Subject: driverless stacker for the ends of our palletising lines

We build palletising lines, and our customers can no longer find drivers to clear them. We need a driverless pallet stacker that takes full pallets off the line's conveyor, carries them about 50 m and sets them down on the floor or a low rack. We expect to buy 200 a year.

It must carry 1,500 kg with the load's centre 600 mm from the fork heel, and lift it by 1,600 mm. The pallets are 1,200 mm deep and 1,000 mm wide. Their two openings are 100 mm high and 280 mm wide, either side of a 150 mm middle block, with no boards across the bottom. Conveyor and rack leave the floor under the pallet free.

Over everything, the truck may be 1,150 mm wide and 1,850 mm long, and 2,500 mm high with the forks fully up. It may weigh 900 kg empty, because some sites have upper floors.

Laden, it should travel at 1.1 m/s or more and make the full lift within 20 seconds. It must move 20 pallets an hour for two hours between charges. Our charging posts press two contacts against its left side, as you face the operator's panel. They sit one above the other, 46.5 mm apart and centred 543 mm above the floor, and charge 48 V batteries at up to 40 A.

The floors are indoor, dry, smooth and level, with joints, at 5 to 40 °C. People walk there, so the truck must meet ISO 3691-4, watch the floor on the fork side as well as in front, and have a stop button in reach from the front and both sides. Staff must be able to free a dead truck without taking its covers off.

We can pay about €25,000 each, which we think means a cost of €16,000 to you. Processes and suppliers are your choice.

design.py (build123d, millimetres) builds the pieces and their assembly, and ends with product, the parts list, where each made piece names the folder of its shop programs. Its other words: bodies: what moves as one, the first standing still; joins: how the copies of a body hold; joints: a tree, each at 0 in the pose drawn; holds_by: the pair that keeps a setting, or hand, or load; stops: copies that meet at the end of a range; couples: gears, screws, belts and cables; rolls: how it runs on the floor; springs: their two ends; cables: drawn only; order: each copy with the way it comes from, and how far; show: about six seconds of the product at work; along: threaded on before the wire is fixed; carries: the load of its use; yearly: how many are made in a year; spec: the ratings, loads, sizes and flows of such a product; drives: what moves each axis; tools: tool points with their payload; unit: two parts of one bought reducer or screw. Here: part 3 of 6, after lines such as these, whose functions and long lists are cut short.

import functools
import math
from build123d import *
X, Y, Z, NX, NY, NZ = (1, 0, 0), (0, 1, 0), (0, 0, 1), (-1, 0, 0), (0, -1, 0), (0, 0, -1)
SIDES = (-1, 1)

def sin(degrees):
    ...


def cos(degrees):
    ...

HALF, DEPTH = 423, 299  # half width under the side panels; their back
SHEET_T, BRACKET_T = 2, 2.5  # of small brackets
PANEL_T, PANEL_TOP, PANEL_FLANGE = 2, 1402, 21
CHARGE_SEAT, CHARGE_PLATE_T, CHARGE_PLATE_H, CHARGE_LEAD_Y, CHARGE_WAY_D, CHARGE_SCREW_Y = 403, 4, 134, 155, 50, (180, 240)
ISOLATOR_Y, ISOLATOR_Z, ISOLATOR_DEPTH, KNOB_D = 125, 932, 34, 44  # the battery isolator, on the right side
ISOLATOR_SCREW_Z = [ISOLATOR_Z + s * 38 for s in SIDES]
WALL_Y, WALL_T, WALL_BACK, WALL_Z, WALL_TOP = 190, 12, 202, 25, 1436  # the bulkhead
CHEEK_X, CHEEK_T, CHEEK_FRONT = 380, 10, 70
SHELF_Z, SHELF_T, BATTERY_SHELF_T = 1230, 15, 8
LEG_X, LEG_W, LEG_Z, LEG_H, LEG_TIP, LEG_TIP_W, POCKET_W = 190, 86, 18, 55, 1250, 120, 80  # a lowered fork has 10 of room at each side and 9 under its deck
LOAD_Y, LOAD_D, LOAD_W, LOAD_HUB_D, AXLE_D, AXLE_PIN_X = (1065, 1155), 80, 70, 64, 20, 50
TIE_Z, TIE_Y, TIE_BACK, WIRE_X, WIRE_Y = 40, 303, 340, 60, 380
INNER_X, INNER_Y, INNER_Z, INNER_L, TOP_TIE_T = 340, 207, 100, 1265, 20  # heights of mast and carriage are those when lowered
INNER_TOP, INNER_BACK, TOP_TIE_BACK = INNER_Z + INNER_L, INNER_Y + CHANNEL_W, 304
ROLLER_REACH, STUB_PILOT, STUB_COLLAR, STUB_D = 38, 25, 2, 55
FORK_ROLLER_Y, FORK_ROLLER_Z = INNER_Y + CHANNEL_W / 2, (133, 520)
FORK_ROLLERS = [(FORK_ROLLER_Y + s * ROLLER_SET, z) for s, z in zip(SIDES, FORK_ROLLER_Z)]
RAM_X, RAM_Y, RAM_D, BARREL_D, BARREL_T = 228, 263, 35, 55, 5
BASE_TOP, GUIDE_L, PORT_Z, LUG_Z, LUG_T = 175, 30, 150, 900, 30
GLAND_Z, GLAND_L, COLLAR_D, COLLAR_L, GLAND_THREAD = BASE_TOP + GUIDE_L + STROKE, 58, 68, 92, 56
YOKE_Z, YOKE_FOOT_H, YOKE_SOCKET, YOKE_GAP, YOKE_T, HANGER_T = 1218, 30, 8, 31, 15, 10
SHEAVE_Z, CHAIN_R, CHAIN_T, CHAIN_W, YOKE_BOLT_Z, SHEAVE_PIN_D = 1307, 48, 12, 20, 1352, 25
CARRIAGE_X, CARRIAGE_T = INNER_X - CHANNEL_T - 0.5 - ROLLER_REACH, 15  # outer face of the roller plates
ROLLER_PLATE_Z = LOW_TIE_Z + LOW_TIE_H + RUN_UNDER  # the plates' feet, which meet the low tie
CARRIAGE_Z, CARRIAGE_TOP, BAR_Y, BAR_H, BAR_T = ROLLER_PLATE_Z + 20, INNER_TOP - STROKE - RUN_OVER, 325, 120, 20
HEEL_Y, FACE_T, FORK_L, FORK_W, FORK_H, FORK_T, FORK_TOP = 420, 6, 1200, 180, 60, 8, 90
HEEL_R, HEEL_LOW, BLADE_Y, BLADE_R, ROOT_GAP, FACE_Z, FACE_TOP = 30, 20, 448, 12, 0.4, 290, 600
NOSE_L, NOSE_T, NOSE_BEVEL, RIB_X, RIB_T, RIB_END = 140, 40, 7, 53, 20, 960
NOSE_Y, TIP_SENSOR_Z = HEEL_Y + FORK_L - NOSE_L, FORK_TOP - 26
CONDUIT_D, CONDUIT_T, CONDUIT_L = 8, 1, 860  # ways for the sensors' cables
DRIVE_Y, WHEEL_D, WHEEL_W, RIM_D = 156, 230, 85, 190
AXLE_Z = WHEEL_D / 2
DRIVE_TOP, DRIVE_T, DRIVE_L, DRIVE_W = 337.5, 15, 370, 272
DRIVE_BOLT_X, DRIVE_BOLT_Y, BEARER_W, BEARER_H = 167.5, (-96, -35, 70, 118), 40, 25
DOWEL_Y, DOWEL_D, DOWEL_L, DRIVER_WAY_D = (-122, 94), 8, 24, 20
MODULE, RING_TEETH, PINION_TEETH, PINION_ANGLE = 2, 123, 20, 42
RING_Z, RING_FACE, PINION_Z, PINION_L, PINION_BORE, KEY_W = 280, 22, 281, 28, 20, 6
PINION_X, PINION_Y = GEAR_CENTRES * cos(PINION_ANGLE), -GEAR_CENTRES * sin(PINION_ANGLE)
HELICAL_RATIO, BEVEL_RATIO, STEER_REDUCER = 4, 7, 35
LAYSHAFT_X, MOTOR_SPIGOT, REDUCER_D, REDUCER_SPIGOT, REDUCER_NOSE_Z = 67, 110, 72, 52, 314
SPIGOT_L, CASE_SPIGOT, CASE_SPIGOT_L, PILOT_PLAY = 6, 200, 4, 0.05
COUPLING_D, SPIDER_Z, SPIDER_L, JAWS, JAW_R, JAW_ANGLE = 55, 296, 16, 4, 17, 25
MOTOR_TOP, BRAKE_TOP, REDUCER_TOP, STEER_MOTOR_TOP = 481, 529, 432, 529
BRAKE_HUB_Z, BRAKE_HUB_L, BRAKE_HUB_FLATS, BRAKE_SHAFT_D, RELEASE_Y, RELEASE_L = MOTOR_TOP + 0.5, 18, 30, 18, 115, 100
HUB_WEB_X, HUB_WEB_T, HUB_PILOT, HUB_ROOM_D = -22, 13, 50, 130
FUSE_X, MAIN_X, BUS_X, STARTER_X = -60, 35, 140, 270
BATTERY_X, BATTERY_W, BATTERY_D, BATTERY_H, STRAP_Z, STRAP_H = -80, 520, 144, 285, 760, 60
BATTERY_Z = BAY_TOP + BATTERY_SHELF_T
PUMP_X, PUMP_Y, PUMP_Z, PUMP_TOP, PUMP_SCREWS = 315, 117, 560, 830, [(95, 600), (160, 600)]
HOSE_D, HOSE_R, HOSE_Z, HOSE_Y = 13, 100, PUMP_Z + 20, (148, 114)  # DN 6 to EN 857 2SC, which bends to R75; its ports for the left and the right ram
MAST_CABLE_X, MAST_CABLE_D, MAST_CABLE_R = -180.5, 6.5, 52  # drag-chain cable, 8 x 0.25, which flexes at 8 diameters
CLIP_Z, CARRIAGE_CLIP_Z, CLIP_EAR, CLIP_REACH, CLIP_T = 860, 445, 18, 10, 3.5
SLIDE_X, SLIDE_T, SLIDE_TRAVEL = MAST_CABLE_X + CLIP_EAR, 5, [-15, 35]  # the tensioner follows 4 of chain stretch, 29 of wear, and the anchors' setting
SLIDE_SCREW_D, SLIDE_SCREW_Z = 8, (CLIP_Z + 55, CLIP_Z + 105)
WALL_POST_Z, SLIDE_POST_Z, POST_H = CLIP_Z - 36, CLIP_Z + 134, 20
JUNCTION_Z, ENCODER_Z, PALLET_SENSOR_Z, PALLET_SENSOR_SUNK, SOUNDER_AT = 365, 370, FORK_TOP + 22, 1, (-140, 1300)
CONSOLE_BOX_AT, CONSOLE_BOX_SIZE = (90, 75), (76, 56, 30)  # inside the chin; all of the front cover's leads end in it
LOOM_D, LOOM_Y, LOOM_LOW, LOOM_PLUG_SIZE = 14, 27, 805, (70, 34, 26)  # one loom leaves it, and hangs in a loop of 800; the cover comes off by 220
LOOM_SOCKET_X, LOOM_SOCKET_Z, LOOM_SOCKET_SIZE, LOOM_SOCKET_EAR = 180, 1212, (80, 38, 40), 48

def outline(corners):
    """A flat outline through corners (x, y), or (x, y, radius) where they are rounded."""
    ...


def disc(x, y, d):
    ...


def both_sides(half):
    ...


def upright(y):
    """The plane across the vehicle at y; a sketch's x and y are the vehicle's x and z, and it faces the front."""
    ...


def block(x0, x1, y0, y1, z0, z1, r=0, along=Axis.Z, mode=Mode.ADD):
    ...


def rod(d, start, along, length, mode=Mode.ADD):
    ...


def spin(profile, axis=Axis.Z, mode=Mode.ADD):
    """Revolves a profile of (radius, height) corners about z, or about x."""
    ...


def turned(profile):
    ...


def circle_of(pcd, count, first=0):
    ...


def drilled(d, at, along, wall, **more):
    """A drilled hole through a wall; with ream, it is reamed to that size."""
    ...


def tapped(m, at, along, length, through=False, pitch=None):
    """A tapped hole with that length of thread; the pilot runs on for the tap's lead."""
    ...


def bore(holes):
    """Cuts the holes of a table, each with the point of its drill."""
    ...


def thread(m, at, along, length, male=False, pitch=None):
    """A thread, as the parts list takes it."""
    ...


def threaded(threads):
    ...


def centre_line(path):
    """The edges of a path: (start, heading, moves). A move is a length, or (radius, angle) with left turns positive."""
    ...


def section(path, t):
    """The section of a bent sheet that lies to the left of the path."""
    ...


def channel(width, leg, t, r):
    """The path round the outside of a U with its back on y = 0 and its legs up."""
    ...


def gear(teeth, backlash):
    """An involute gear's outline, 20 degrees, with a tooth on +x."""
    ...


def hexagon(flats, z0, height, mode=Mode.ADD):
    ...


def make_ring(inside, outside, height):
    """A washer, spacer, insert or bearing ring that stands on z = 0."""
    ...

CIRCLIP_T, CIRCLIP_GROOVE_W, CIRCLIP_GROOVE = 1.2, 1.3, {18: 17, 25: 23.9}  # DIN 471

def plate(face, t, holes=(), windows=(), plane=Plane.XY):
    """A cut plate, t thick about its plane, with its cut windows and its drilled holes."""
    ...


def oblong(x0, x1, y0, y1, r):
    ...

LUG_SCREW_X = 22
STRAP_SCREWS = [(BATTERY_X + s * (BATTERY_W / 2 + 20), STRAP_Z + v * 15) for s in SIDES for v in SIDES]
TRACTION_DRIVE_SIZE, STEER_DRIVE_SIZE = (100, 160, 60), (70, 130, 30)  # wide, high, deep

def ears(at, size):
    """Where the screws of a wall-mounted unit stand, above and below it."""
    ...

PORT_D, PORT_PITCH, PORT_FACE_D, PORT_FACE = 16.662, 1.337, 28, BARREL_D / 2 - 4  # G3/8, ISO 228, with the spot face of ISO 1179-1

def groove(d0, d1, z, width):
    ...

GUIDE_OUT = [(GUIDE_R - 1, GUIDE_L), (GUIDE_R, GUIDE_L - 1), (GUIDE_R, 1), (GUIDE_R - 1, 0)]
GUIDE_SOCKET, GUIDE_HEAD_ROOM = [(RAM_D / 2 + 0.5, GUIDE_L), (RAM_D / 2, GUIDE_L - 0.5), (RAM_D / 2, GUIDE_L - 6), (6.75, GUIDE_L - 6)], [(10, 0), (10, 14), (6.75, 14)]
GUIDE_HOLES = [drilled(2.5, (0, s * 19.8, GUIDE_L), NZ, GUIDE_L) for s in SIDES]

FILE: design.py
def make_plunger_guide():
    """Guides the plunger's foot, and stops it at the base and at the gland."""
    with BuildPart() as guide:
        spin([*GUIDE_OUT, *GUIDE_HEAD_ROOM, *GUIDE_SOCKET[::-1]])
        bore(GUIDE_HOLES)
    return guide.part


LUG_FRONT, ANCHOR_D = WALL_BACK - RAM_Y, 13
LUG_HOLES = [*[tapped(10, (s * LUG_SCREW_X, LUG_FRONT, 0), Y, 20) for s in SIDES], drilled(ANCHOR_D, (0, -CHAIN_R, LUG_T / 2), NZ, LUG_T)]


def make_ram_lug():
    """Welded round the front of the barrel: it takes the chain's fixed end and is bolted to the bulkhead."""
    with BuildSketch() as shape:
        add(outline(both_sides([(COLLAR_D / 2, LUG_FRONT), (COLLAR_D / 2, -4, 3)])))
        Circle(BARREL_D / 2 + 0.2, mode=Mode.SUBTRACT)
    return plate(shape.face(), LUG_T, LUG_HOLES)


# Each port takes a straight hose-burst valve, and on that a banjo; both screw in about their own axis, on bonded seals
SEAL_T, STUD_END, FITTING_FLATS, BURST_L, BANJO_W, BANJO_RISE, FERRULE_D, FERRULE_L = 2, 12, 22, 60, 20, 55, 18, 32
BURST_Y = RAM_Y - PORT_FACE - SEAL_T
BANJO_Y, BANJO_GRIP = BURST_Y - BURST_L - SEAL_T - BANJO_W / 2, BANJO_W + 2 * SEAL_T
PORT_STUD = thread(PORT_D, (0, 0, 0), Z, STUD_END, male=True, pitch=PORT_PITCH)
BURST_THREADS = [PORT_STUD, thread(PORT_D, (0, 0, -BURST_L), Z, STUD_END + 3, pitch=PORT_PITCH)]
BANJO_THREADS = [thread(PORT_D, (0, 0, BANJO_GRIP - SEAL_T), Z, STUD_END + SEAL_T, male=True, pitch=PORT_PITCH)]


def make_bonded_seal():
    """A thin inner lip centres it, and keeps it on the thread while the fitting is offered up; that lip is not drawn"""
    return make_ring(17.3, 23.8, SEAL_T)


def make_burst_valve():
    with BuildPart() as valve:
        hexagon(FITTING_FLATS, -BURST_L, BURST_L)
        threaded(BURST_THREADS)
        rod(9, (0, 0, -BURST_L), Z, BURST_L + STUD_END, Mode.SUBTRACT)
    return valve.part


def make_hose_banjo():
    """The eye that is crimped on a hose's lower end; the hose leaves upward."""
    with BuildPart() as banjo:
        rod(28, (0, -BANJO_W / 2, 0), Y, BANJO_W)
        rod(12, (0, 0, 0), Z, BANJO_RISE)
        rod(FERRULE_D, (0, 0, BANJO_RISE), NZ, FERRULE_L)
        rod(17, (0, -BANJO_W / 2, 0), Y, BANJO_W, Mode.SUBTRACT)
        rod(22, (0, -5, 0), Y, 10, Mode.SUBTRACT)
        rod(5, (0, 0, 0), Z, BANJO_RISE, Mode.SUBTRACT)
    return banjo.part


def make_banjo_bolt():
    with BuildPart() as bolt:
        hexagon(FITTING_FLATS, -8, 8)
        rod(PORT_D, (0, 0, 0), Z, BANJO_GRIP)
        threaded(BANJO_THREADS)
        rod(9, (0, 0, 6), Z, BANJO_GRIP + STUD_END, Mode.SUBTRACT)
        rod(6, (-10, 0, BANJO_GRIP / 2), X, 20, Mode.SUBTRACT)
    return bolt.part


ANCHOR_THREADS = [thread(12, (0, 0, 0), NZ, 82, male=True)]
ANCHOR_HEAD = 34


def make_chain_anchor():
    with BuildPart() as anchor:
        threaded(ANCHOR_THREADS)
        block(-CHAIN_W / 2 - 2, CHAIN_W / 2 + 2, -8, 8, 0, ANCHOR_HEAD, 4, Axis.X)
        rod(5, (-CHAIN_W / 2 - 4, 0, ANCHOR_HEAD - 9), X, CHAIN_W + 8)
        for x in (-6, 2):
            block(x, x + 4, -8, 8, ANCHOR_HEAD - 5, ANCHOR_HEAD, mode=Mode.SUBTRACT)
    return anchor.part


# The plunger's end has 2.5 of float all round in the yoke's foot. It finds its own place, with the mast lowered and leaning on its rollers, before it is clamped.
YOKE_R, YOKE_FLOAT, WASHER_12 = 34, 2.5, (13, 30, 6)  # DIN 7349, thick enough to span the wide hole
YOKE_FOOT_OUT = [(YOKE_R - 1, 0), (YOKE_R, 1), (YOKE_R, YOKE_FOOT_H - 0.5), (YOKE_R - 0.5, YOKE_FOOT_H)]
YOKE_HOLE_R, YOKE_SOCKET_R, YOKE_WELL_R, YOKE_SEAT = 6.25 + YOKE_FLOAT, RAM_D / 2 + YOKE_FLOAT, WASHER_12[1] / 2 + YOKE_FLOAT, YOKE_FOOT_H - 14
YOKE_FOOT_SOCKET = [(YOKE_SOCKET_R + 1, 0), (YOKE_SOCKET_R, 1), (YOKE_SOCKET_R, YOKE_SOCKET), (YOKE_HOLE_R, YOKE_SOCKET)]
YOKE_FOOT_HEAD_ROOM = [(YOKE_WELL_R, YOKE_FOOT_H), (YOKE_WELL_R, YOKE_SEAT), (YOKE_HOLE_R, YOKE_SEAT)]


def make_yoke_foot():
    return turned([*YOKE_FOOT_OUT, *YOKE_FOOT_HEAD_ROOM, *YOKE_FOOT_SOCKET[::-1]])


YOKE_CHEEK_X, YOKE_FRONT = (YOKE_GAP + YOKE_T) / 2, INNER_Y + HANGER_T - RAM_Y
YOKE_CHEEK_HOLES = [drilled(SHEAVE_PIN_D - 0.3, (YOKE_T / 2, 0, SHEAVE_Z), NX, YOKE_T, ream=SHEAVE_PIN_D), tapped(8, (0, YOKE_FRONT, YOKE_BOLT_Z), Y, 18), tapped(6, (0, 32, SHEAVE_Z), NY, 20, True)]


def make_yoke_cheek():
    foot = YOKE_Z + YOKE_FOOT_H
    shape = outline([(-14, foot), (14, foot), (32, foot + 24, 10), (32, INNER_TOP), (YOKE_FRONT, INNER_TOP), (YOKE_FRONT, YOKE_BOLT_Z - 20, 10), (-32, SHEAVE_Z - 10, 10), (-32, foot + 24, 10)])
    return plate(shape, YOKE_T, YOKE_CHEEK_HOLES, plane=Plane.YZ)


YOKE_HANGER_HOLES = [drilled(9, (s * YOKE_CHEEK_X, -HANGER_T / 2, YOKE_BOLT_Z), Y, HANGER_T, countersink=18.4) for s in SIDES]  # ISO 10642 M8


def make_yoke_hanger():
    shape = outline([(-36, INNER_TOP - 26, 5), (36, INNER_TOP - 26, 5), (36, INNER_TOP), (-36, INNER_TOP)])
    return plate(shape, HANGER_T, YOKE_HANGER_HOLES, plane=Plane.XZ)


SHEAVE_HALF, SHEAVE_RIM, SHEAVE_BORE = 14, CHAIN_R + 4, 46.94
SHEAVE_OUT = [(SHEAVE_RIM - 0.5, SHEAVE_HALF), (SHEAVE_RIM, SHEAVE_HALF - 0.5), (SHEAVE_RIM, 0.5 - SHEAVE_HALF), (SHEAVE_RIM - 0.5, -SHEAVE_HALF)]
SHEAVE_IN = [(SHEAVE_BORE / 2 + 0.5, SHEAVE_HALF), (SHEAVE_BORE / 2, SHEAVE_HALF - 0.5), (SHEAVE_BORE / 2, -SHEAVE_HALF)]
SHEAVE_GROOVE = (2 * CHAIN_R - CHAIN_T, CHAIN_W + 2)


def make_sheave():
    with BuildPart() as sheave:
        spin([*SHEAVE_OUT, *SHEAVE_IN[::-1]])
        groove(SHEAVE_GROOVE[0], 2 * SHEAVE_RIM + 1, -SHEAVE_GROOVE[1] / 2, SHEAVE_GROOVE[1])
    return sheave.part


def make_sheave_bearing_inner():
    return turned([(12.5, -15.2), (17, -15.2), (17, -12), (19, -12), (19, 12), (17, 12), (17, 15.2), (12.5, 15.2)])


def make_sheave_bearing_outer():
    return turned([(17.05, -14.5), (23.5, -14.5), (23.5, 14.5), (17.05, 14.5), (17.05, 12.05), (19.05, 12.05), (19.05, -12.05), (17.05, -12.05)])


PIN_HALF, PIN_HEAD, PIN_R = YOKE_GAP / 2 + YOKE_T, 7, SHEAVE_PIN_D / 2 - 0.01
PIN_END, PIN_GROOVE_Z = -PIN_HALF - 4.5, -PIN_HALF - 0.3 - CIRCLIP_GROOVE_W  # the head holds it one way and a circlip the other; the set screw only keeps it from turning
PIN_OUT = [(PIN_R - 1, PIN_END), (PIN_R, PIN_END + 1), (PIN_R, PIN_HALF), (16, PIN_HALF), (16, PIN_HALF + PIN_HEAD - 0.5), (15.5, PIN_HALF + PIN_HEAD)]
PIN_HOLES = [tapped(12, (0, 0, PIN_HALF + PIN_HEAD), NZ, 22)]


def make_sheave_pin():
    with BuildPart() as pin:
        spin([(0, PIN_END), *PIN_OUT, (0, PIN_HALF + PIN_HEAD)])
        groove(CIRCLIP_GROOVE[SHEAVE_PIN_D], SHEAVE_PIN_D + 1, PIN_GROOVE_Z, CIRCLIP_GROOVE_W)
        bore(PIN_HOLES)
    return pin.part


PULLEY_W, PULLEY_BORE, PULLEY_RIM = 19.6, 16.2, INNER_TOP - SHEAVE_Z - 1.5  # the top tie, close over its rims, keeps the cable in
PULLEY_OUT = [(PULLEY_RIM - 0.5, PULLEY_W / 2), (PULLEY_RIM, PULLEY_W / 2 - 0.5), (PULLEY_RIM, 0.5 - PULLEY_W / 2), (PULLEY_RIM - 0.5, -PULLEY_W / 2)]
PULLEY_GROOVE = (2 * MAST_CABLE_R - MAST_CABLE_D, MAST_CABLE_D + 1.5)
SHOULDER_THREADS = [thread(12, (0, 0, 0), NZ, 18, male=True)]


def make_cable_pulley():
    with BuildPart() as pulley:
        spin([(PULLEY_BORE / 2, PULLEY_W / 2), *PULLEY_OUT, (PULLEY_BORE / 2, -PULLEY_W / 2)])
        groove(PULLEY_GROOVE[0], 2 * PULLEY_RIM + 1, -PULLEY_GROOVE[1] / 2, PULLEY_GROOVE[1])
    return pulley.part


def make_shoulder_screw():
    with BuildPart() as screw:
        spin([(0, 0), (8, 0), (8, 20), (12, 20), (12, 30), (11, 31), (0, 31)])
        threaded(SHOULDER_THREADS)
        hexagon(8, 24, 7, Mode.SUBTRACT)
    return screw.part


def make_cable_clip():
    """A cushioned clip. The mast cable has one on the carriage, one on the tensioner's slide and one on the bulkhead."""
    with BuildPart() as clip:
        block(-8, CLIP_EAR + 8, 0, CLIP_T, -8, 8)
        block(-8, 8, 0, CLIP_REACH + 7, -8, 8, 2)
        rod(MAST_CABLE_D, (0, CLIP_REACH, -8), Z, 16, Mode.SUBTRACT)
        rod(5.5, (CLIP_EAR, 0, 0), Y, CLIP_T, Mode.SUBTRACT)
    return clip.part


SLIDE_HOLES = [tapped(5, (0, SLIDE_T / 2, z), NY, SLIDE_T, True) for z in (CLIP_Z, SLIDE_POST_Z)]
SLIDE_SCREW_THREADS, POST_THREADS = [thread(6, (0, 0, 0), NZ, 9, male=True)], [thread(5, (0, 0, 0), NZ, SLIDE_T - 0.5, male=True)]
POST_NECK, PULL_SPRING_D, PULL_WIRE = 4, 12, 1.2


def make_tensioner_slide():
    """Carries the mast cable's clip on two shoulder screws; a spring draws it down"""
    r = SLIDE_SCREW_D / 2
    slot = oblong(-r - 0.15, r + 0.15, SLIDE_SCREW_Z[0] - SLIDE_TRAVEL[1] - r, SLIDE_SCREW_Z[1] - SLIDE_TRAVEL[0] + r, r - 1)
    return plate(oblong(-CLIP_EAR - 8, 14, CLIP_Z - 12, SLIDE_POST_Z + 10, 4), SLIDE_T, SLIDE_HOLES, [slot], Plane.XZ)


def make_slide_screw():
    r, neck = SLIDE_SCREW_D / 2, SLIDE_T + 0.2
    with BuildPart() as screw:
        spin([(0, 0), (r, 0), (r, neck), (6.5, neck), (6.5, neck + 3.1, 0.8), (0, neck + 3.1)])
        threaded(SLIDE_SCREW_THREADS)
        block(-7, 7, -0.8, 0.8, neck + 1.5, neck + 4, mode=Mode.SUBTRACT)
    return screw.part


def make_spring_post(height):
    """The spring's eye lies in its neck, at that height."""
    with BuildPart() as post:
        hexagon(8, 0, 5)
        rod(6, (0, 0, 0), Z, height + 3)
        groove(POST_NECK, 7, height - 1, 2)
        threaded(POST_THREADS)
    return post.part

def make_tensioner_spring():
    """110 long when free and 174 as it sits, 0.23 N/mm on 6 N of initial tension: it pulls with 17 to 29 N over the slide's travel."""
    span, eye = SLIDE_POST_Z - WALL_POST_Z, (PULL_SPRING_D - PULL_WIRE) / 2
    centre = eye - PULL_WIRE / 2 - POST_NECK / 2
    with BuildPart() as spring:
        add(Pos(Z=centre + eye) * make_ring(PULL_SPRING_D - 2 * PULL_WIRE, PULL_SPRING_D, span - 2 * (centre + eye)))
        for z, inward in ((centre, 1), (span - centre, -1)):
            rod(PULL_SPRING_D, (0, 0, z + inward * eye), (0, 0, inward), PULL_WIRE)
            with Locations(Location((0, 0, z), (90, 0, 0))):
                Torus(eye, PULL_WIRE / 2)
    return spring.part


# ================================================================ carriage and forks
BAR_HALF, BAR_BACK, FACE_Y = CARRIAGE_X - CARRIAGE_T, BAR_Y + BAR_T, HEEL_Y - FACE_T
LOBE_R, LOBE_RELIEF, PLATE_FOOT_L = 15, 12, 15  # the corner behind the lobe is relieved upward, so that its round clears the low tie
ROLLER_PLATE_HOLES = [drilled(STUB_PILOT, (CARRIAGE_T / 2, y, z), NX, CARRIAGE_T) for y, z in FORK_ROLLERS]


def make_roller_plate():
    """The lower roller's lobe hangs in front of the low tie. Fillets of 12 hold each crossbar on both faces: the plate ends flush with the bars, so the rear one lies open and takes in the outer rib"""
    front, lobe, low = FORK_ROLLER_Y - 40, FORK_ROLLER_Y + 28, FORK_ROLLER_Z[0] - 30
    foot = [(BAR_BACK - PLATE_FOOT_L, ROLLER_PLATE_Z, 5), (BAR_BACK, ROLLER_PLATE_Z, 5)]
    shape = outline([(front, low, 15), (lobe, low, 15), (lobe, ROLLER_PLATE_Z + LOBE_RELIEF, LOBE_R), *foot, (BAR_BACK, CARRIAGE_TOP, 5), (front, CARRIAGE_TOP, 15)])
    return plate(shape, CARRIAGE_T, ROLLER_PLATE_HOLES, plane=Plane.YZ)


BAR_HOLES = [tapped(5, (MAST_CABLE_X - CLIP_EAR, -BAR_T / 2, CARRIAGE_CLIP_Z - CARRIAGE_TOP + BAR_H / 2), Y, 11)]  # the upper bar's takes the cable clip


def make_crossbar():
    with BuildPart() as bar:
        Box(2 * BAR_HALF, BAR_T, BAR_H)
        bore(BAR_HOLES)
    return bar.part


ANCHOR_LUG_Z = CARRIAGE_Z + BAR_H - BAR_T - 10
ANCHOR_LUG_HOLES = [drilled(ANCHOR_D, (0, 0, BAR_T / 2), NZ, BAR_T)]


def make_anchor_lug():
    back = BAR_Y - RAM_Y - CHAIN_R
    return plate(outline(both_sides([(18, -10.5, 6), (26, back)])), BAR_T, ANCHOR_LUG_HOLES)


FORK_UNDER = FORK_TOP - FORK_T


def make_fork_rib():
    """Shank, heel and stiffener in one; two carry each blade. The heel is deepened and its inside corner is round, which keeps its peak under 200 MPa at the rated load"""
    heel = [(BAR_BACK, CARRIAGE_Z), (BAR_Y, CARRIAGE_Z), (BAR_Y, FORK_TOP + 10, 30), (BAR_Y + 35, HEEL_LOW, 30), (520, HEEL_LOW, 200)]
    top = [(RIB_END, FORK_UNDER - ROOT_GAP), (BLADE_Y, FORK_UNDER - ROOT_GAP), (BLADE_Y, FORK_TOP), (FACE_Y, FORK_TOP, HEEL_R), (FACE_Y, CARRIAGE_TOP), (BAR_BACK, CARRIAGE_TOP)]
    return plate(outline([*heel, (RIB_END, FORK_UNDER - 22, 5), *top]), RIB_T, plane=Plane.YZ)


FACE_HALF, FACE_TAB_X = LEG_X + FORK_W / 2, LEG_X - RIB_X - RIB_T - 12
JUNCTION_AT, JUNCTION_SIZE, ENCODER_AT, ENCODER_SIZE = (-60, JUNCTION_Z), (90, 80, 50), (WIRE_X, ENCODER_Z), (70, 70, 56)
FACE_HOLES = [*[tapped(5, (x, FACE_T / 2, z), NY, FACE_T, True) for x, z in ears(JUNCTION_AT, JUNCTION_SIZE) + ears(ENCODER_AT, ENCODER_SIZE)], tapped(18, (0, FACE_T / 2, PALLET_SENSOR_Z), NY, FACE_T, True, 1)]


def make_face_plate():
    """Its welds end above the lower crossbar, where the shanks are lightly stressed; it reaches down between them for the pallet sensor."""
    shape = outline(both_sides([(FACE_TAB_X, FORK_TOP, 15), (FACE_TAB_X, FACE_Z, 10), (FACE_HALF, FACE_Z, 5), (FACE_HALF, FACE_TOP, 25)]))
    return plate(shape, FACE_T, FACE_HOLES, plane=Plane.XZ)


BLADE_PATH, BLADE_PLANE = channel(FORK_W, FORK_H, FORK_T, BLADE_R), Plane((0, 0, FORK_TOP), x_dir=X, z_dir=Y)


def make_fork_blade():
    """Its deck runs on as a tongue between the two heels, and takes the pull past their corner."""
    with BuildPart() as blade:
        extrude(BLADE_PLANE.offset(BLADE_Y) * section(BLADE_PATH, FORK_T), NOSE_Y - BLADE_Y)
        block(-RIB_X, RIB_X, BAR_BACK, BLADE_Y, FORK_UNDER, FORK_TOP)
        block(-42, 42, LOAD_Y[0] - 50, LOAD_Y[1] + 50, FORK_UNDER, FORK_TOP, 30, mode=Mode.SUBTRACT)
    return blade.part


def make_fork_conduit():
    """Carries the tip sensor's cable along the blade's inner wall, clear of the leg"""
    return make_ring(CONDUIT_D - 2 * CONDUIT_T, CONDUIT_D, CONDUIT_L)


TIP_SCREW_Y = NOSE_L - 25
NOSE_HOLES = [drilled(18.25, (0, NOSE_L, TIP_SENSOR_Z - FORK_TOP), NY, NOSE_L), tapped(5, (0, TIP_SCREW_Y, -NOSE_T), Z, 5, True)]
NOSE_OUTLINE = both_sides([(FORK_W / 2, 0), (FORK_W / 2, 55, 90), (38, NOSE_L, 25)])
BEVEL_FROM = 30


def make_fork_nose():
    with BuildPart() as nose:
        extrude(outline(NOSE_OUTLINE), -NOSE_T)
        split(bisect_by=Plane((0, BEVEL_FROM, 0), z_dir=(0, sin(NOSE_BEVEL), cos(NOSE_BEVEL))), keep=Keep.BOTTOM)
        bore(NOSE_HOLES)
    return nose.part


SENSOR_L = 42
SENSOR_THREADS = [thread(18, (0, 0, -1), NZ, SENSOR_L - 7, male=True, pitch=1)]


def make_barrel_sensor():
    """An 18 mm sensor; its face is at z = 0."""
    return turned([(0, -SENSOR_L), (5, -SENSOR_L), (5, 6 - SENSOR_L), (9, 6 - SENSOR_L), (9, -1), (8, 0), (0, 0)])


TIP_SOCKET_L, TIP_SOCKET_Z = 40, 6 - SENSOR_L
TIP_SENSOR_THREADS, TIP_SOCKET_THREADS = [thread(12, (0, 0, TIP_SOCKET_Z), NZ, 8, male=True, pitch=1)], [thread(12, (0, 0, 0), NZ, 10, pitch=1)]


def make_fork_tip_sensor():
    """It has an M12 connector, so that it is drawn out of the nose and changed with its lead left in the fork."""
    with BuildPart() as sensor:
        add(make_barrel_sensor())
        threaded(TIP_SENSOR_THREADS)
    return sensor.part


def make_tip_socket():
    """Moulded on a lead whose other end is bare. That end is pushed in at the nose and through the conduit, and then takes its plug"""
    with BuildPart() as socket:
        spin([(0, -TIP_SOCKET_L), (4, -TIP_SOCKET_L), (6.5, -26), (6.5, -12), (7.5, -12), (7.5, 0), (0, 0)])
        threaded(TIP_SOCKET_THREADS)
    return socket.part


def wall_unit(size, fins=0):
    """A boxed unit with its back on y = 0, an ear above and one below."""
    w, h, d = size
    block(-w / 2, w / 2, -d, 0, -h / 2, h / 2, 4, Axis.Y)
    block(5 - w / 2, w / 2 - 5, -3, 0, -h / 2 - 15, h / 2 + 15, 4, Axis.Y)
    for x, z in ears((0, 0), size):
        rod(5.5, (x, 0, z), NY, 3, Mode.SUBTRACT)
    for k in range(fins):
        block(w / 2 - 14 - 9 * k, w / 2 - 9 - 9 * k, -d, 8 - d, -h / 2, h / 2, mode=Mode.SUBTRACT)


JUNCTION_PITCH, PLUG_L = 23, 54
JUNCTION_PORTS = [((k - 1.5) * JUNCTION_PITCH, -JUNCTION_SIZE[2] / 2, -JUNCTION_SIZE[1] / 2) for k in range(4)]  # in its underside
JUNCTION_THREADS = [thread(12, at, Z, 10, pitch=1) for at in JUNCTION_PORTS]
PLUG_THREADS = [thread(12, (0, 0, 0), Z, 8, male=True, pitch=1)]


def make_junction_box():
    with BuildPart() as box:
        wall_unit(JUNCTION_SIZE)
        threaded(JUNCTION_THREADS)
    return box.part


def make_sensor_plug():
    """M12, A-coded, IEC 61076-2-101, with screw terminals and a gland: it is wired on once its lead is laid."""
    with BuildPart() as plug:
        spin([(0, -PLUG_L), (7, -PLUG_L, 2), (7, -42), (10, -40), (10, -12), (9, -12), (9, 0), (0, 0)])
        threaded(PLUG_THREADS)
    return plug.part


def make_height_encoder():
    with BuildPart() as encoder:
        wall_unit(ENCODER_SIZE)
        rod(12, (0, WIRE_Y - FACE_Y, -ENCODER_SIZE[1] / 2), NZ, 14)
    return encoder.part


# ================================================================ drive module, about the steering axis
DRIVE_UNDER = DRIVE_TOP - DRIVE_T
MOTOR_BOLTS, INNER_RING_BOLTS, REDUCER_BOLTS, STEER_MOTOR_BOLTS = circle_of(145, 4, 45), circle_of(176, 8, 22.5), circle_of(62, 4, 45), circle_of(70, 4, 45)
OUTER_RING_BOLTS = [(110 * cos(a), 110 * sin(a)) for a in range(60, 301, 48)]
PINIONS = [(s * PINION_X, PINION_Y) for s in (1, -1)]  # the steering motor's, and the monitoring encoder's
DRIVE_PLATE_HOLES = [
    *[tapped(12, (s * DRIVE_BOLT_X, y, DRIVE_T / 2), NZ, DRIVE_T, True) for s in SIDES for y in DRIVE_BOLT_Y],
    *[drilled(DOWEL_D - 0.2, (DRIVE_BOLT_X, y, DRIVE_T / 2), NZ, DRIVE_T, ream=DOWEL_D - 0.02) for y in DOWEL_Y],
    *[tapped(8, (x, y, DRIVE_T / 2), NZ, DRIVE_T, True) for x, y in MOTOR_BOLTS],
    *[drilled(11, (x, y, DRIVE_T / 2), NZ, DRIVE_T) for x, y in INNER_RING_BOLTS],
    *[drilled(5.5, (x + u, y + v, DRIVE_T / 2), NZ, DRIVE_T) for x, y in PINIONS for u, v in REDUCER_BOLTS],
]
DRIVE_PLATE_SEATS = [(0, 0, MOTOR_SPIGOT + PILOT_PLAY), *[(x, y, REDUCER_SPIGOT + PILOT_PLAY) for x, y in PINIONS]]


def make_drive_plate():
    return plate(oblong(-DRIVE_L / 2, DRIVE_L / 2, -DRIVE_W / 2, DRIVE_W / 2, 10), DRIVE_T, DRIVE_PLATE_HOLES, [disc(*seat) for seat in DRIVE_PLATE_SEATS])


INNER_RING_THREADS = [thread(10, (x, y, DRIVE_UNDER), NZ, 22) for x, y in INNER_RING_BOLTS]
OUTER_RING_THREADS = [thread(8, (x, y, RING_Z), Z, 18) for x, y in OUTER_RING_BOLTS]


def make_slewing_inner():
    r, top, low = MOTOR_SPIGOT / 2, DRIVE_UNDER + SPIGOT_L, RING_Z + CASE_SPIGOT_L + 2
    spigot = [(r, DRIVE_UNDER), (r, top - 1), (r - 1, top), (r - 10, top), (r - 10, DRIVE_UNDER - 10), (62, DRIVE_UNDER - 10)]
    with BuildPart() as ring:
        spin([(62, low), (99, low), (99, 293), (103, 297), (99, 301), (99, DRIVE_UNDER), *spigot])
        threaded(INNER_RING_THREADS)
    return ring.part


def make_slewing_outer():
    with BuildPart() as ring:
        extrude(Plane.XY.offset(RING_Z + 2) * gear(RING_TEETH, 0.1), RING_FACE)
        rod(238, (0, 0, RING_Z), Z, 32)
        spin([(0, RING_Z), (99.05, RING_Z), (99.05, 292.98), (103.07, 297), (99.05, 301.02), (99.05, 320), (0, 320)], mode=Mode.SUBTRACT)
        rod(CASE_SPIGOT + PILOT_PLAY, (0, 0, RING_Z), Z, CASE_SPIGOT_L + 1, Mode.SUBTRACT)
        threaded(OUTER_RING_THREADS)
    return ring.part


HELICAL_R = LAYSHAFT_X / (1 + HELICAL_RATIO)  # pitch radii: the bought gearbox is drawn without its teeth
BEVEL_R, GEAR_Z, GEAR_FACE = 8, 240, 16
CROWN_R = BEVEL_R * BEVEL_RATIO


def make_gear_case():
    r, top = CASE_SPIGOT / 2, RING_Z + CASE_SPIGOT_L
    with BuildPart() as case:
        rod(238, (0, 0, RING_Z - 14), Z, 14)
        spin([(r - 12, RING_Z), (r, RING_Z), (r, top - 1), (r - 1, top), (r - 12, top)])
        with BuildSketch(Plane.XY.offset(234)):
            Circle(42)
            with Locations((LAYSHAFT_X, 0)):
                Circle(62)
            make_hull()
        extrude(amount=RING_Z - 14 - 234)
        extrude(Plane.YZ.offset(47) * outline(both_sides([(56, AXLE_Z), (34, 236)])), 56)
        rod(128, (47, 0, AXLE_Z), X, 65)
        rod(84, (112, 0, AXLE_Z), X, 9)
        rod(92, (-8, 0, AXLE_Z), X, 56)
        rod(2 * HELICAL_R + 4, (0, 0, GEAR_Z - 1), Z, GEAR_FACE + 2, Mode.SUBTRACT)
        rod(2 * HELICAL_R * HELICAL_RATIO + 4, (LAYSHAFT_X, 0, GEAR_Z - 1), Z, GEAR_FACE + 2, Mode.SUBTRACT)
        rod(24.1, (0, 0, GEAR_Z), Z, 60, Mode.SUBTRACT)
        rod(20.1, (LAYSHAFT_X, 0, AXLE_Z), Z, 150, Mode.SUBTRACT)
        rod(2 * CROWN_R + 6, (LAYSHAFT_X - 11, 0, AXLE_Z), X, 38, Mode.SUBTRACT)
        rod(45.1, (-9, 0, AXLE_Z), X, 122, Mode.SUBTRACT)
        for x, y in OUTER_RING_BOLTS:
            rod(9, (x, y, RING_Z), NZ, 14, Mode.SUBTRACT)
    return case.part


MOTOR_SHAFT_D, MOTOR_SHAFT_END, MOTOR_SHOULDER = 22, SPIDER_Z + 2, DRIVE_TOP - SPIGOT_L - 0.5
COUPLING_HUB_Z = SPIDER_Z + SPIDER_L
COUPLING_SCREW_Z = (COUPLING_HUB_Z + MOTOR_SHOULDER) / 2
COUPLING_THREADS = [thread(5, (0, -COUPLING_D / 2, COUPLING_SCREW_Z), Y, (COUPLING_D - MOTOR_SHAFT_D) / 2 + 1)]


def jaws(half, z0, z1, mode=Mode.ADD):
    """The jaws of the coupling's lower (0) or upper (1) half."""
    jaw = Solid.revolve(Plane.XZ * outline([(JAW_R, z0), (COUPLING_D / 2, z0), (COUPLING_D / 2, z1), (JAW_R, z1)]), JAW_ANGLE, Axis.Z)
    add([jaw.rotate(Axis.Z, (k + half / 2) * 360 / JAWS) for k in range(JAWS)], mode=mode)


def make_input_pinion():
    """It ends in one half of a plug-in jaw coupling, which takes the 0.1 of offset that the pilots and the ring's run-out leave."""
    with BuildPart() as pinion:
        spin([(0, GEAR_Z), (HELICAL_R - 0.1, GEAR_Z), (HELICAL_R - 0.1, GEAR_Z + GEAR_FACE), (12, GEAR_Z + GEAR_FACE), (12, RING_Z + 0.5), (COUPLING_D / 2, RING_Z + 0.5), (COUPLING_D / 2, SPIDER_Z), (0, SPIDER_Z)])
        jaws(0, SPIDER_Z, COUPLING_HUB_Z - 2)
    return pinion.part


def make_coupling_spider():
    with BuildPart() as spider:
        add(Pos(Z=SPIDER_Z) * make_ring(MOTOR_SHAFT_D + 5, COUPLING_D - 1, SPIDER_L))
        for half in (0, 1):
            jaws(half, SPIDER_Z, COUPLING_HUB_Z, Mode.SUBTRACT)
    return spider.part


def make_coupling_hub():
    """Keyed on the motor's shaft, DIN 6885 6 x 6, and held against its shoulder by a set screw."""
    with BuildPart() as hub:
        add(Pos(Z=COUPLING_HUB_Z) * make_ring(MOTOR_SHAFT_D, COUPLING_D, MOTOR_SHOULDER - COUPLING_HUB_Z))
        jaws(1, SPIDER_Z + 2, COUPLING_HUB_Z)
        block(0, MOTOR_SHAFT_D / 2 + 2.8, -3, 3, COUPLING_HUB_Z, MOTOR_SHOULDER, mode=Mode.SUBTRACT)
        threaded(COUPLING_THREADS)
    return hub.part


def make_layshaft():
    wheel, low = HELICAL_R * HELICAL_RATIO, AXLE_Z + CROWN_R
    return turned([(0, low - 18), (BEVEL_R - 2.6, low - 18), (BEVEL_R, low), (10, low + 4), (10, GEAR_Z), (wheel, GEAR_Z), (wheel, GEAR_Z + GEAR_FACE), (10, GEAR_Z + GEAR_FACE), (10, 264), (0, 264)])


WHEEL_BOLTS = circle_of(76, 6)
OUTPUT_THREADS = [thread(10, (HUB_WEB_X, y, z), X, 13.5) for y, z in WHEEL_BOLTS]


def make_output_shaft():
    face = LAYSHAFT_X + BEVEL_R + 0.2
    with BuildPart() as shaft:
        spin([(0, -40), (HUB_PILOT / 2 - 0.02, -40), (HUB_PILOT / 2 - 0.02, HUB_WEB_X), (50, HUB_WEB_X), (50, -8.5), (22.5, -8.5), (22.5, face + 4), (CROWN_R - 18, face + 4), (CROWN_R - 18, face - 2.6), (CROWN_R, face), (CROWN_R, face + 17), (22.5, face + 17), (22.5, 112), (0, 112)], Axis.X)
        threaded(OUTPUT_THREADS)
    return shaft.part


HUB_R, HUB_FACE = RIM_D / 2, WHEEL_W / 2
HUB_BACK, TYRE_SEAT = -HUB_FACE - 4, HUB_R + 0.15  # the tyre is pressed on, up to a shoulder
HUB_OUT = [(HUB_R - 1, HUB_FACE), (TYRE_SEAT, HUB_FACE - 2), (TYRE_SEAT, -HUB_FACE), (HUB_R + 3, -HUB_FACE), (HUB_R + 3, HUB_BACK + 1), (HUB_R + 2, HUB_BACK)]
HUB_ROOM = [(HUB_ROOM_D / 2 + 1, HUB_FACE), (HUB_ROOM_D / 2, HUB_FACE - 1), (HUB_ROOM_D / 2, HUB_WEB_X), (HUB_PILOT / 2 + 0.5, HUB_WEB_X), (HUB_PILOT / 2, HUB_WEB_X - 0.5), (HUB_PILOT / 2, HUB_WEB_X - HUB_WEB_T)]
HUB_DISH = [(HUB_ROOM_D / 2, HUB_BACK), (HUB_ROOM_D / 2 - 8.5, HUB_WEB_X - HUB_WEB_T), (HUB_PILOT / 2, HUB_WEB_X - HUB_WEB_T)]
HUB_HOLES = [drilled(11, (-z, y, HUB_WEB_X - HUB_WEB_T), Z, HUB_WEB_T) for y, z in WHEEL_BOLTS]


def make_drive_hub():
    with BuildPart() as hub:
        spin([*HUB_OUT, *HUB_DISH[:-1], *HUB_ROOM[::-1]])
        bore(HUB_HOLES)
    return hub.part


def make_drive_tyre():
    bore_r = TYRE_SEAT - 0.04  # free, the band's bore is RIM_D, 0.3 under the seat; it is drawn stretched on
    return turned([(bore_r, 1 - HUB_FACE), (bore_r + 1, -HUB_FACE), (WHEEL_D / 2, -HUB_FACE, 5), (WHEEL_D / 2, HUB_FACE, 5), (bore_r, HUB_FACE)])


def servo_frame(side, chamfer_at, z0, z1, flange_t, bolts, bolt_d):
    """A square servo motor's case, with its corners cut back above the flange for the screws."""
    half, cut = side / 2, chamfer_at / cos(45) - side / 2
    block(-half, half, -half, half, z0, z0 + flange_t, side / 16)
    extrude(Plane.XY.offset(z0) * outline(both_sides([(cut, -half), (half, -cut), (half, cut), (cut, half)])), z1 - z0)
    for x, y in bolts:
        rod(bolt_d, (x, y, z0), Z, flange_t, Mode.SUBTRACT)


MOTOR_FLANGE_T, BRAKE_BOLTS, BRAKE_D = 14, circle_of(112, 3, 90), 130
MOTOR_THREADS = [thread(6, (x, y, MOTOR_TOP), NZ, 14) for x, y in BRAKE_BOLTS]


def make_traction_stator():
    with BuildPart() as stator:
        servo_frame(130, 64, DRIVE_TOP, MOTOR_TOP, MOTOR_FLANGE_T, MOTOR_BOLTS, 9)
        rod(MOTOR_SPIGOT, (0, 0, DRIVE_TOP), NZ, SPIGOT_L)
        block(-88, -60, -24, 24, 420, 470, 4, Axis.X)
        rod(71, (0, 0, DRIVE_TOP + 22), Z, 100, Mode.SUBTRACT)
        rod(25.1, (0, 0, DRIVE_UNDER), Z, 200, Mode.SUBTRACT)
        threaded(MOTOR_THREADS)
    return stator.part


def make_traction_rotor():
    """Keyed at both ends: for the coupling, and for the brake's hub."""
    r, tail = MOTOR_SHAFT_D / 2, BRAKE_SHAFT_D / 2
    with BuildPart() as rotor:
        spin([(0, MOTOR_SHAFT_END), (r - 1, MOTOR_SHAFT_END), (r, MOTOR_SHAFT_END + 1), (r, MOTOR_SHOULDER), (12.5, MOTOR_SHOULDER), (12.5, DRIVE_TOP + 22.1), (35, DRIVE_TOP + 22.1), (35, DRIVE_TOP + 121.9), (12.5, DRIVE_TOP + 121.9),
              (12.5, BRAKE_HUB_Z), (tail, BRAKE_HUB_Z), (tail, BRAKE_TOP), (4, BRAKE_TOP), (4, BRAKE_TOP + 16), (0, BRAKE_TOP + 16)])
        block(0, r + 2.5, -3, 3, COUPLING_HUB_Z + 1, MOTOR_SHOULDER - 2)
        block(0, tail + 2.5, -3, 3, BRAKE_HUB_Z + 1, BRAKE_HUB_Z + BRAKE_HUB_L - 3)
        groove(CIRCLIP_GROOVE[BRAKE_SHAFT_D], BRAKE_SHAFT_D + 1, BRAKE_HUB_Z + BRAKE_HUB_L, CIRCLIP_GROOVE_W)
    return rotor.part


ENCODER_BOLTS = circle_of(70, 2, 90)
BRAKE_THREADS = [thread(4, (x, y, BRAKE_TOP), NZ, 10) for x, y in ENCODER_BOLTS]


def make_brake():
    """With the stirrup and lever of its hand release, at rest; pressing the lever down frees the disc."""
    r, hub_room = BRAKE_D / 2, BRAKE_HUB_Z + BRAKE_HUB_L + 3
    with BuildPart() as brake:
        spin([(r + 1, BRAKE_TOP - 16), (r + 5, BRAKE_TOP - 16), (r + 5, BRAKE_TOP), (r + 1, BRAKE_TOP)])
        split(bisect_by=upright(-8), keep=Keep.BOTTOM)
        block(-8, 8, r + 2, RELEASE_Y + 10, BRAKE_TOP - 8, BRAKE_TOP)
        for s in SIDES:
            rod(8, (s * (r - 3), 0, BRAKE_TOP - 9), (s, 0, 0), 10)
        spin([(42, MOTOR_TOP), (r, MOTOR_TOP), (r, BRAKE_TOP, 3), (9.5, BRAKE_TOP), (9.5, hub_room), (19, hub_room), (19, MOTOR_TOP + 11), (42, MOTOR_TOP + 11)])
        for x, y in BRAKE_BOLTS:
            rod(6.6, (x, y, MOTOR_TOP), Z, BRAKE_TOP - MOTOR_TOP, Mode.SUBTRACT)
        threaded(BRAKE_THREADS)
    return brake.part


def make_brake_hub():
    """Keyed on the motor's shaft, DIN 6885 6 x 6; the disc slides on its six flats."""
    with BuildPart() as hub:
        hexagon(BRAKE_HUB_FLATS, 0, BRAKE_HUB_L)
        Hole(BRAKE_SHAFT_D / 2)
        block(0, BRAKE_SHAFT_D / 2 + 2.8, -3, 3, 0, BRAKE_HUB_L, mode=Mode.SUBTRACT)
    return hub.part


def make_brake_disc():
    with BuildPart() as lining:
        rod(82, (0, 0, 0), Z, 10)
        hexagon(BRAKE_HUB_FLATS + 0.06, 0, 10, Mode.SUBTRACT)
    return lining.part


def make_motor_encoder():
    with BuildPart() as encoder:
        block(-12, 12, -41, 41, BRAKE_TOP, BRAKE_TOP + 3, 8)
        spin([(0, BRAKE_TOP), (29, BRAKE_TOP), (29, BRAKE_TOP + 30, 4), (0, BRAKE_TOP + 30)])
        rod(8.2, (0, 0, BRAKE_TOP), Z, 18, Mode.SUBTRACT)
        for x, y in ENCODER_BOLTS:
            rod(4.5, (x, y, BRAKE_TOP), Z, 3, Mode.SUBTRACT)
    return encoder.part


FACE_THREADS = [thread(5, (x, y, DRIVE_TOP), Z, 12) for x, y in REDUCER_BOLTS]
REDUCER_THREADS = FACE_THREADS + [thread(5, (x, y, REDUCER_TOP), NZ, 12) for x, y in STEER_MOTOR_BOLTS]
PINION_SHAFT_THREADS = [thread(6, (0, 0, PINION_Z + 1), Z, 16)]
JOURNAL_R, MOTOR_KEY_W = 12.5, 5


def make_reducer_case():
    """Its nose, with the output's tapered rollers, reaches through the drive plate to just over the pinion."""
    with BuildPart() as case:
        spin([(0, REDUCER_NOSE_Z), (REDUCER_SPIGOT / 2, REDUCER_NOSE_Z, 1), (REDUCER_SPIGOT / 2, DRIVE_TOP), (REDUCER_D / 2, DRIVE_TOP), (REDUCER_D / 2, REDUCER_TOP - 24), (0, REDUCER_TOP - 24)])
        block(-31, 31, -31, 31, REDUCER_TOP - 24, REDUCER_TOP, 4)
        spin([(0, REDUCER_NOSE_Z), (JOURNAL_R + 0.05, REDUCER_NOSE_Z), (JOURNAL_R + 0.05, 355), (23, 355), (23, 396), (12.05, 396), (12.05, REDUCER_TOP), (0, REDUCER_TOP)], mode=Mode.SUBTRACT)
        threaded(REDUCER_THREADS)
    return case.part


def pinion_shaft(upper):
    shoulder, r = PINION_Z + PINION_L, PINION_BORE / 2 - 0.01
    spin([(0, PINION_Z + 1), (r - 0.8, PINION_Z + 1), (r, PINION_Z + 1.8), (r, shoulder), (JOURNAL_R, shoulder), (JOURNAL_R, 355.1), *upper])
    block(0, KEY_TOP - 0.3, -KEY_W / 2 + 0.02, KEY_W / 2 - 0.02, PINION_Z + 3, shoulder - 3)
    threaded(PINION_SHAFT_THREADS)


def make_reducer_output():
    with BuildPart() as carrier:
        pinion_shaft([(22, 355.1), (22, 380), (5.2, 380), (5.2, 366), (0, 366)])
    return carrier.part


def make_reducer_input():
    with BuildPart() as sun:
        spin([(0, 366.1), (5, 366.1), (5, 380.1), (20, 380.1), (20, 395.9), (12, 395.9), (12, REDUCER_TOP - 3), (7, REDUCER_TOP - 3), (7, 402), (0, 402)])
        block(0, 9.3, -MOTOR_KEY_W / 2, MOTOR_KEY_W / 2, 402, REDUCER_TOP, mode=Mode.SUBTRACT)
    return sun.part


def make_steering_stator():
    with BuildPart() as stator:
        servo_frame(60, 30, REDUCER_TOP, STEER_MOTOR_TOP, 8, STEER_MOTOR_BOLTS, 5.5)
        block(28, 40, -12, 12, 470, 515, 3, Axis.X)
        rod(31, (0, 0, REDUCER_TOP + 14), Z, 52, Mode.SUBTRACT)
        rod(14.1, (0, 0, REDUCER_TOP), Z, 82, Mode.SUBTRACT)
    return stator.part


def make_steering_rotor():
    with BuildPart() as rotor:
        spin([(0, 403), (7, 403), (7, REDUCER_TOP + 14.1), (15, REDUCER_TOP + 14.1), (15, REDUCER_TOP + 65.9), (7, REDUCER_TOP + 65.9), (7, REDUCER_TOP + 80), (0, REDUCER_TOP + 80)])
        block(0, 9, -MOTOR_KEY_W / 2, MOTOR_KEY_W / 2, 405, REDUCER_TOP - 5)
    return rotor.part


def make_angle_encoder():
    with BuildPart() as encoder:
        spin([(0, REDUCER_NOSE_Z), (REDUCER_SPIGOT / 2, REDUCER_NOSE_Z, 1), (REDUCER_SPIGOT / 2, DRIVE_TOP), (REDUCER_D / 2, DRIVE_TOP), (REDUCER_D / 2, 375), (29, 375), (29, 428, 4), (0, 428)])
        block(-40, -20, 2, 26, 400, 424, 3, Axis.X)
        spin([(0, REDUCER_NOSE_Z), (JOURNAL_R + 0.05, REDUCER_NOSE_Z), (JOURNAL_R + 0.05, 355), (15, 355), (15, 372.1), (0, 372.1)], mode=Mode.SUBTRACT)
        threaded(FACE_THREADS)
    return encoder.part


def make_angle_encoder_shaft():
    with BuildPart() as shaft:
        pinion_shaft([(14.9, 355.1), (14.9, 372), (0, 372)])
    return shaft.part


PINION_TIP, PINION_BACKLASH, KEY_TOP = MODULE * (PINION_TEETH / 2 + 1), 0.15, PINION_BORE / 2 + 2.8  # DIN 6885 6 x 6
PINION_OUT = [(PINION_TIP - 1, PINION_L), (PINION_TIP, PINION_L - 1), (PINION_TIP, 0)]
PINION_IN = [(PINION_BORE / 2 + 0.5, PINION_L), (PINION_BORE / 2, PINION_L - 0.5), (PINION_BORE / 2, 0)]


def make_pinion():
    with BuildPart() as pinion:
        spin([*PINION_OUT, *PINION_IN[::-1]])
        extrude(gear(PINION_TEETH, PINION_BACKLASH), PINION_L, mode=Mode.INTERSECT)
        block(0, KEY_TOP, -KEY_W / 2, KEY_W / 2, 0, PINION_L, mode=Mode.SUBTRACT)
    return pinion.part


# ================================================================ supply, pump and controls
BLOCK_LEFT = 270
PUMP_THREADS = [thread(10, (CHEEK_X, y, z), NX, 18) for y, z in PUMP_SCREWS] + [thread(PORT_D, (BLOCK_LEFT, y, HOSE_Z), X, STUD_END + 2, pitch=PORT_PITCH) for y in HOSE_Y]
VALVE_Y, VALVE_H, TANK_SCREWS = 70, 65, [(279, 171), (367, 65)]
TANK_THREADS = [thread(6, (x, y, PUMP_Z), NZ, 14) for x, y in TANK_SCREWS]


def make_pump_unit():
    """Motor, gear pump, relief, check and proportional lowering valves, and the pressure sensor."""
    with BuildPart() as pump:
        block(BLOCK_LEFT, CHEEK_X, 55, 180, PUMP_Z, PUMP_Z + VALVE_H, 3)
        rod(34, (BLOCK_LEFT, VALVE_Y + 6, PUMP_Z + 42), NX, 40)
        add(Pos(PUMP_X + 5, PUMP_Y) * turned([(0, PUMP_Z + VALVE_H), (48, PUMP_Z + VALVE_H), (57, PUMP_Z + 80), (57, PUMP_TOP - 35), (55, PUMP_TOP - 35), (55, PUMP_TOP, 6), (0, PUMP_TOP)]))
        for x, y in TANK_SCREWS:
            rod(6.6, (x, y, PUMP_Z), Z, VALVE_H, Mode.SUBTRACT)
        threaded(PUMP_THREADS)
    return pump.part


UNION_L, UNION_NOSE, UNION_NUT_L, UNION_GRIP, TUBE_R = 18, 10, 15, 8, 15  # 24 degree cone, 8L with M14 x 1.5, ISO 8434-1
UNION_X = BLOCK_LEFT - SEAL_T - UNION_L  # the studs' ends
UNION_THREADS = [PORT_STUD, thread(14, (0, 0, UNION_NOSE - UNION_L), NZ, UNION_NOSE, male=True, pitch=1.5)]
HOSE_END_THREADS = [thread(14, (0, 0, 0), X, UNION_GRIP, pitch=1.5)]
HOSE_END_L, HOSE_END_DROP = UNION_NUT_L - UNION_GRIP + 4 + FERRULE_L, 58


def make_pump_stud():
    with BuildPart() as stud:
        hexagon(FITTING_FLATS, UNION_NOSE - UNION_L, UNION_L - UNION_NOSE)
        threaded(UNION_THREADS)
        rod(6, (0, 0, -UNION_L), Z, UNION_L + STUD_END, Mode.SUBTRACT)
    return stud.part


def union_nut():
    """A hose end's swivel nut, which is tightened without turning the hose."""
    extrude(Plane.YZ.offset(UNION_GRIP - UNION_NUT_L) * outline(circle_of(17 / cos(30), 6)), UNION_NUT_L)
    threaded(HOSE_END_THREADS)


def make_straight_hose_end():
    with BuildPart() as end:
        rod(10, (0, 0, 0), NX, HOSE_END_L)
        rod(FERRULE_D, (-HOSE_END_L, 0, 0), X, FERRULE_L)
        union_nut()
        rod(5, (0, 0, 0), NX, HOSE_END_L, Mode.SUBTRACT)
    return end.part


def make_bent_hose_end():
    reach = UNION_X - RAM_X
    tube = Plane.XZ * Wire(centre_line(((0, 0), 180, [reach - TUBE_R, (TUBE_R, 90), HOSE_END_DROP - TUBE_R])))
    with BuildPart() as end:
        sweep(Plane.YZ * disc(0, 0, 9), tube)
        rod(FERRULE_D, (-reach, 0, -HOSE_END_DROP), Z, FERRULE_L)
        union_nut()
        sweep(Plane.YZ * disc(0, 0, 5), tube, mode=Mode.SUBTRACT)
    return end.part


def make_oil_tank():
    with BuildPart() as tank:
        block(245, CHEEK_X - 4, 48, 184, PUMP_Z - 200, PUMP_Z, 18)
        fillet(tank.edges().group_by(Axis.Z)[0], 12)
        rod(20, (258, 171, PUMP_Z), Z, 10)
        threaded(TANK_THREADS)
    return tank.part


BATTERY_TOP, BATTERY_FRONT = BATTERY_Z + BATTERY_H, WALL_Y - BATTERY_D
MAIN_PLUG_AT, MAIN_PLUG_SIZE, CHARGE_PLUG_AT, CHARGE_PLUG_SIZE, SOCKET_DEPTH = (25, 101), (70, 44, 26), (-296, CHARGE_LEAD_Y), (48, 34, 20), 12
BATTERY_PLUGS = [(MAIN_PLUG_AT, MAIN_PLUG_SIZE), (CHARGE_PLUG_AT, CHARGE_PLUG_SIZE)]
BATTERY_THREADS = [thread(5, (*at, BATTERY_TOP - SOCKET_DEPTH), NZ, 12) for at, _ in BATTERY_PLUGS]


def plug_nose(size, play=0):
    """The shroud round a plug's poles; one corner is cut off, so that it goes in one way only."""
    x, y = size[0] / 2 - 6 + play, size[1] / 2 - 4 + play
    return outline([(-x, -y, 2), (x, -y, 2), (x, y - 8), (x - 8, y), (-x, y, 2)])


def locked_plug(size):
    """A touch-proof plug, with a screw through its middle that locks it in."""
    with BuildPart() as plug:
        block(-size[0] / 2, size[0] / 2, -size[1] / 2, size[1] / 2, 0, size[2], 4, Axis.X)
        extrude(plug_nose(size), -SOCKET_DEPTH)
        rod(5.5, (0, 0, -SOCKET_DEPTH), Z, SOCKET_DEPTH + size[2], Mode.SUBTRACT)
    return plug.part


def make_battery_plug():
    return locked_plug(MAIN_PLUG_SIZE)


def make_charge_plug():
    return locked_plug(CHARGE_PLUG_SIZE)


def make_loom_plug():
    return locked_plug(LOOM_PLUG_SIZE)


LOOM_SOCKET_THREADS = [thread(5, (0, 0, -SOCKET_DEPTH), NZ, 12)]


def make_loom_socket():
    """Screwed to the top shelf's front edge with its mouth down, where a hand meets it once the cover is drawn forward."""
    (w, d, h), ear_z = LOOM_SOCKET_SIZE, LOOM_SOCKET_Z - SHELF_Z - SHELF_T / 2
    with BuildPart() as socket:
        block(-w / 2, w / 2, -d / 2, d / 2, -h, 0, 3, Axis.Y)
        block(-LOOM_SOCKET_EAR - 7, LOOM_SOCKET_EAR + 7, -d / 2, 3 - d / 2, ear_z - 7, ear_z + 7, 4, Axis.Y)
        for s in SIDES:
            rod(5.5, (s * LOOM_SOCKET_EAR, -d / 2, ear_z), Y, 3, Mode.SUBTRACT)
        extrude(plug_nose(LOOM_PLUG_SIZE, 0.2), -SOCKET_DEPTH, mode=Mode.SUBTRACT)
        threaded(LOOM_SOCKET_THREADS)
    return socket.part


def make_console_box():
    w, h, d = CONSOLE_BOX_SIZE
    with BuildPart() as box:
        block(-w / 2, w / 2, -h / 2, h / 2, -d, 0, 3)
    return box.part

def make_battery():
    """Its lower rear edge is bevelled, clear of the shelf's weld."""
    with BuildPart() as battery:
        block(BATTERY_X - BATTERY_W / 2, BATTERY_X + BATTERY_W / 2, BATTERY_FRONT, WALL_Y, BATTERY_Z, BATTERY_TOP, 5)
        split(bisect_by=Plane((0, WALL_Y - 10, BATTERY_Z), z_dir=(0, -1, 1)))
        block(BATTERY_X - BATTERY_W / 2 + 20, BATTERY_X + BATTERY_W / 2 - 20, BATTERY_FRONT - 8, BATTERY_FRONT, STRAP_Z - STRAP_H / 2 - 12, STRAP_Z - STRAP_H / 2)
        for at, size in BATTERY_PLUGS:
            extrude(Pos(*at, BATTERY_TOP) * plug_nose(size, 0.2), -SOCKET_DEPTH, mode=Mode.SUBTRACT)
        threaded(BATTERY_THREADS)
    return battery.part


ISOLATOR_THREADS = [thread(5, (0, 0, z - ISOLATOR_Z), NX, 12) for z in ISOLATOR_SCREW_Z]


def make_isolator():
    """It stands inside the right cheek; its knob, which takes a padlock, is outside the panel."""
    reach = HALF + PANEL_T - CHEEK_X
    with BuildPart() as isolator:
        block(-ISOLATOR_DEPTH, 0, -30, 30, -46, 46, 6, Axis.X)
        rod(22, (0, 0, 0), X, reach)
        rod(KNOB_D, (reach, 0, 0), X, 4)
        block(reach + 4, reach + 18, -5, 5, -20, 20, 4, Axis.X)
        rod(7, (reach + 11, -5, 12), Y, 10, Mode.SUBTRACT)
        threaded(ISOLATOR_THREADS)
    return isolator.part


FOAM_T, FOAM_GAP = 4, 2.8  # the strap grips the battery through a lining of foam
STRAP_LEG, STRAP_FOOT = BATTERY_D + FOAM_GAP - 6, 28 - FOAM_GAP
STRAP_PATH = ((BATTERY_X - BATTERY_W / 2 - 32, WALL_Y - 2), 0, [STRAP_FOOT, (2, -90), STRAP_LEG, (4, 90), BATTERY_W + 2 * FOAM_GAP - 4, (4, 90), STRAP_LEG, (2, -90), STRAP_FOOT])


def make_battery_strap():
    with BuildPart() as strap:
        extrude(section(STRAP_PATH, SHEET_T), STRAP_H / 2, both=True)
        for x, z in STRAP_SCREWS:
            rod(6.6, (x, WALL_Y, z - STRAP_Z), NY, 2, Mode.SUBTRACT)
    return strap.part


def make_strap_foam():
    half = BATTERY_W / 2 + FOAM_GAP
    with BuildPart() as foam:
        block(-half, half, 0, 120, -25, 25, 2)
        block(FOAM_T - half, half - FOAM_T, FOAM_T, 130, -25, 25, 4, mode=Mode.SUBTRACT)
    return foam.part


def make_traction_drive():
    with BuildPart() as drive:
        wall_unit(TRACTION_DRIVE_SIZE, fins=6)
    return drive.part


def make_steering_drive():
    with BuildPart() as drive:
        wall_unit(STEER_DRIVE_SIZE, fins=5)
    return drive.part


POWER_UNITS = {"fuse": (FUSE_X, 70, 40, 40), "main": (MAIN_X, 60, 60, 62), "bus": (BUS_X, 100, 64, 45), "pump": (STARTER_X, 70, 84, 62)}  # x, wide, high, deep
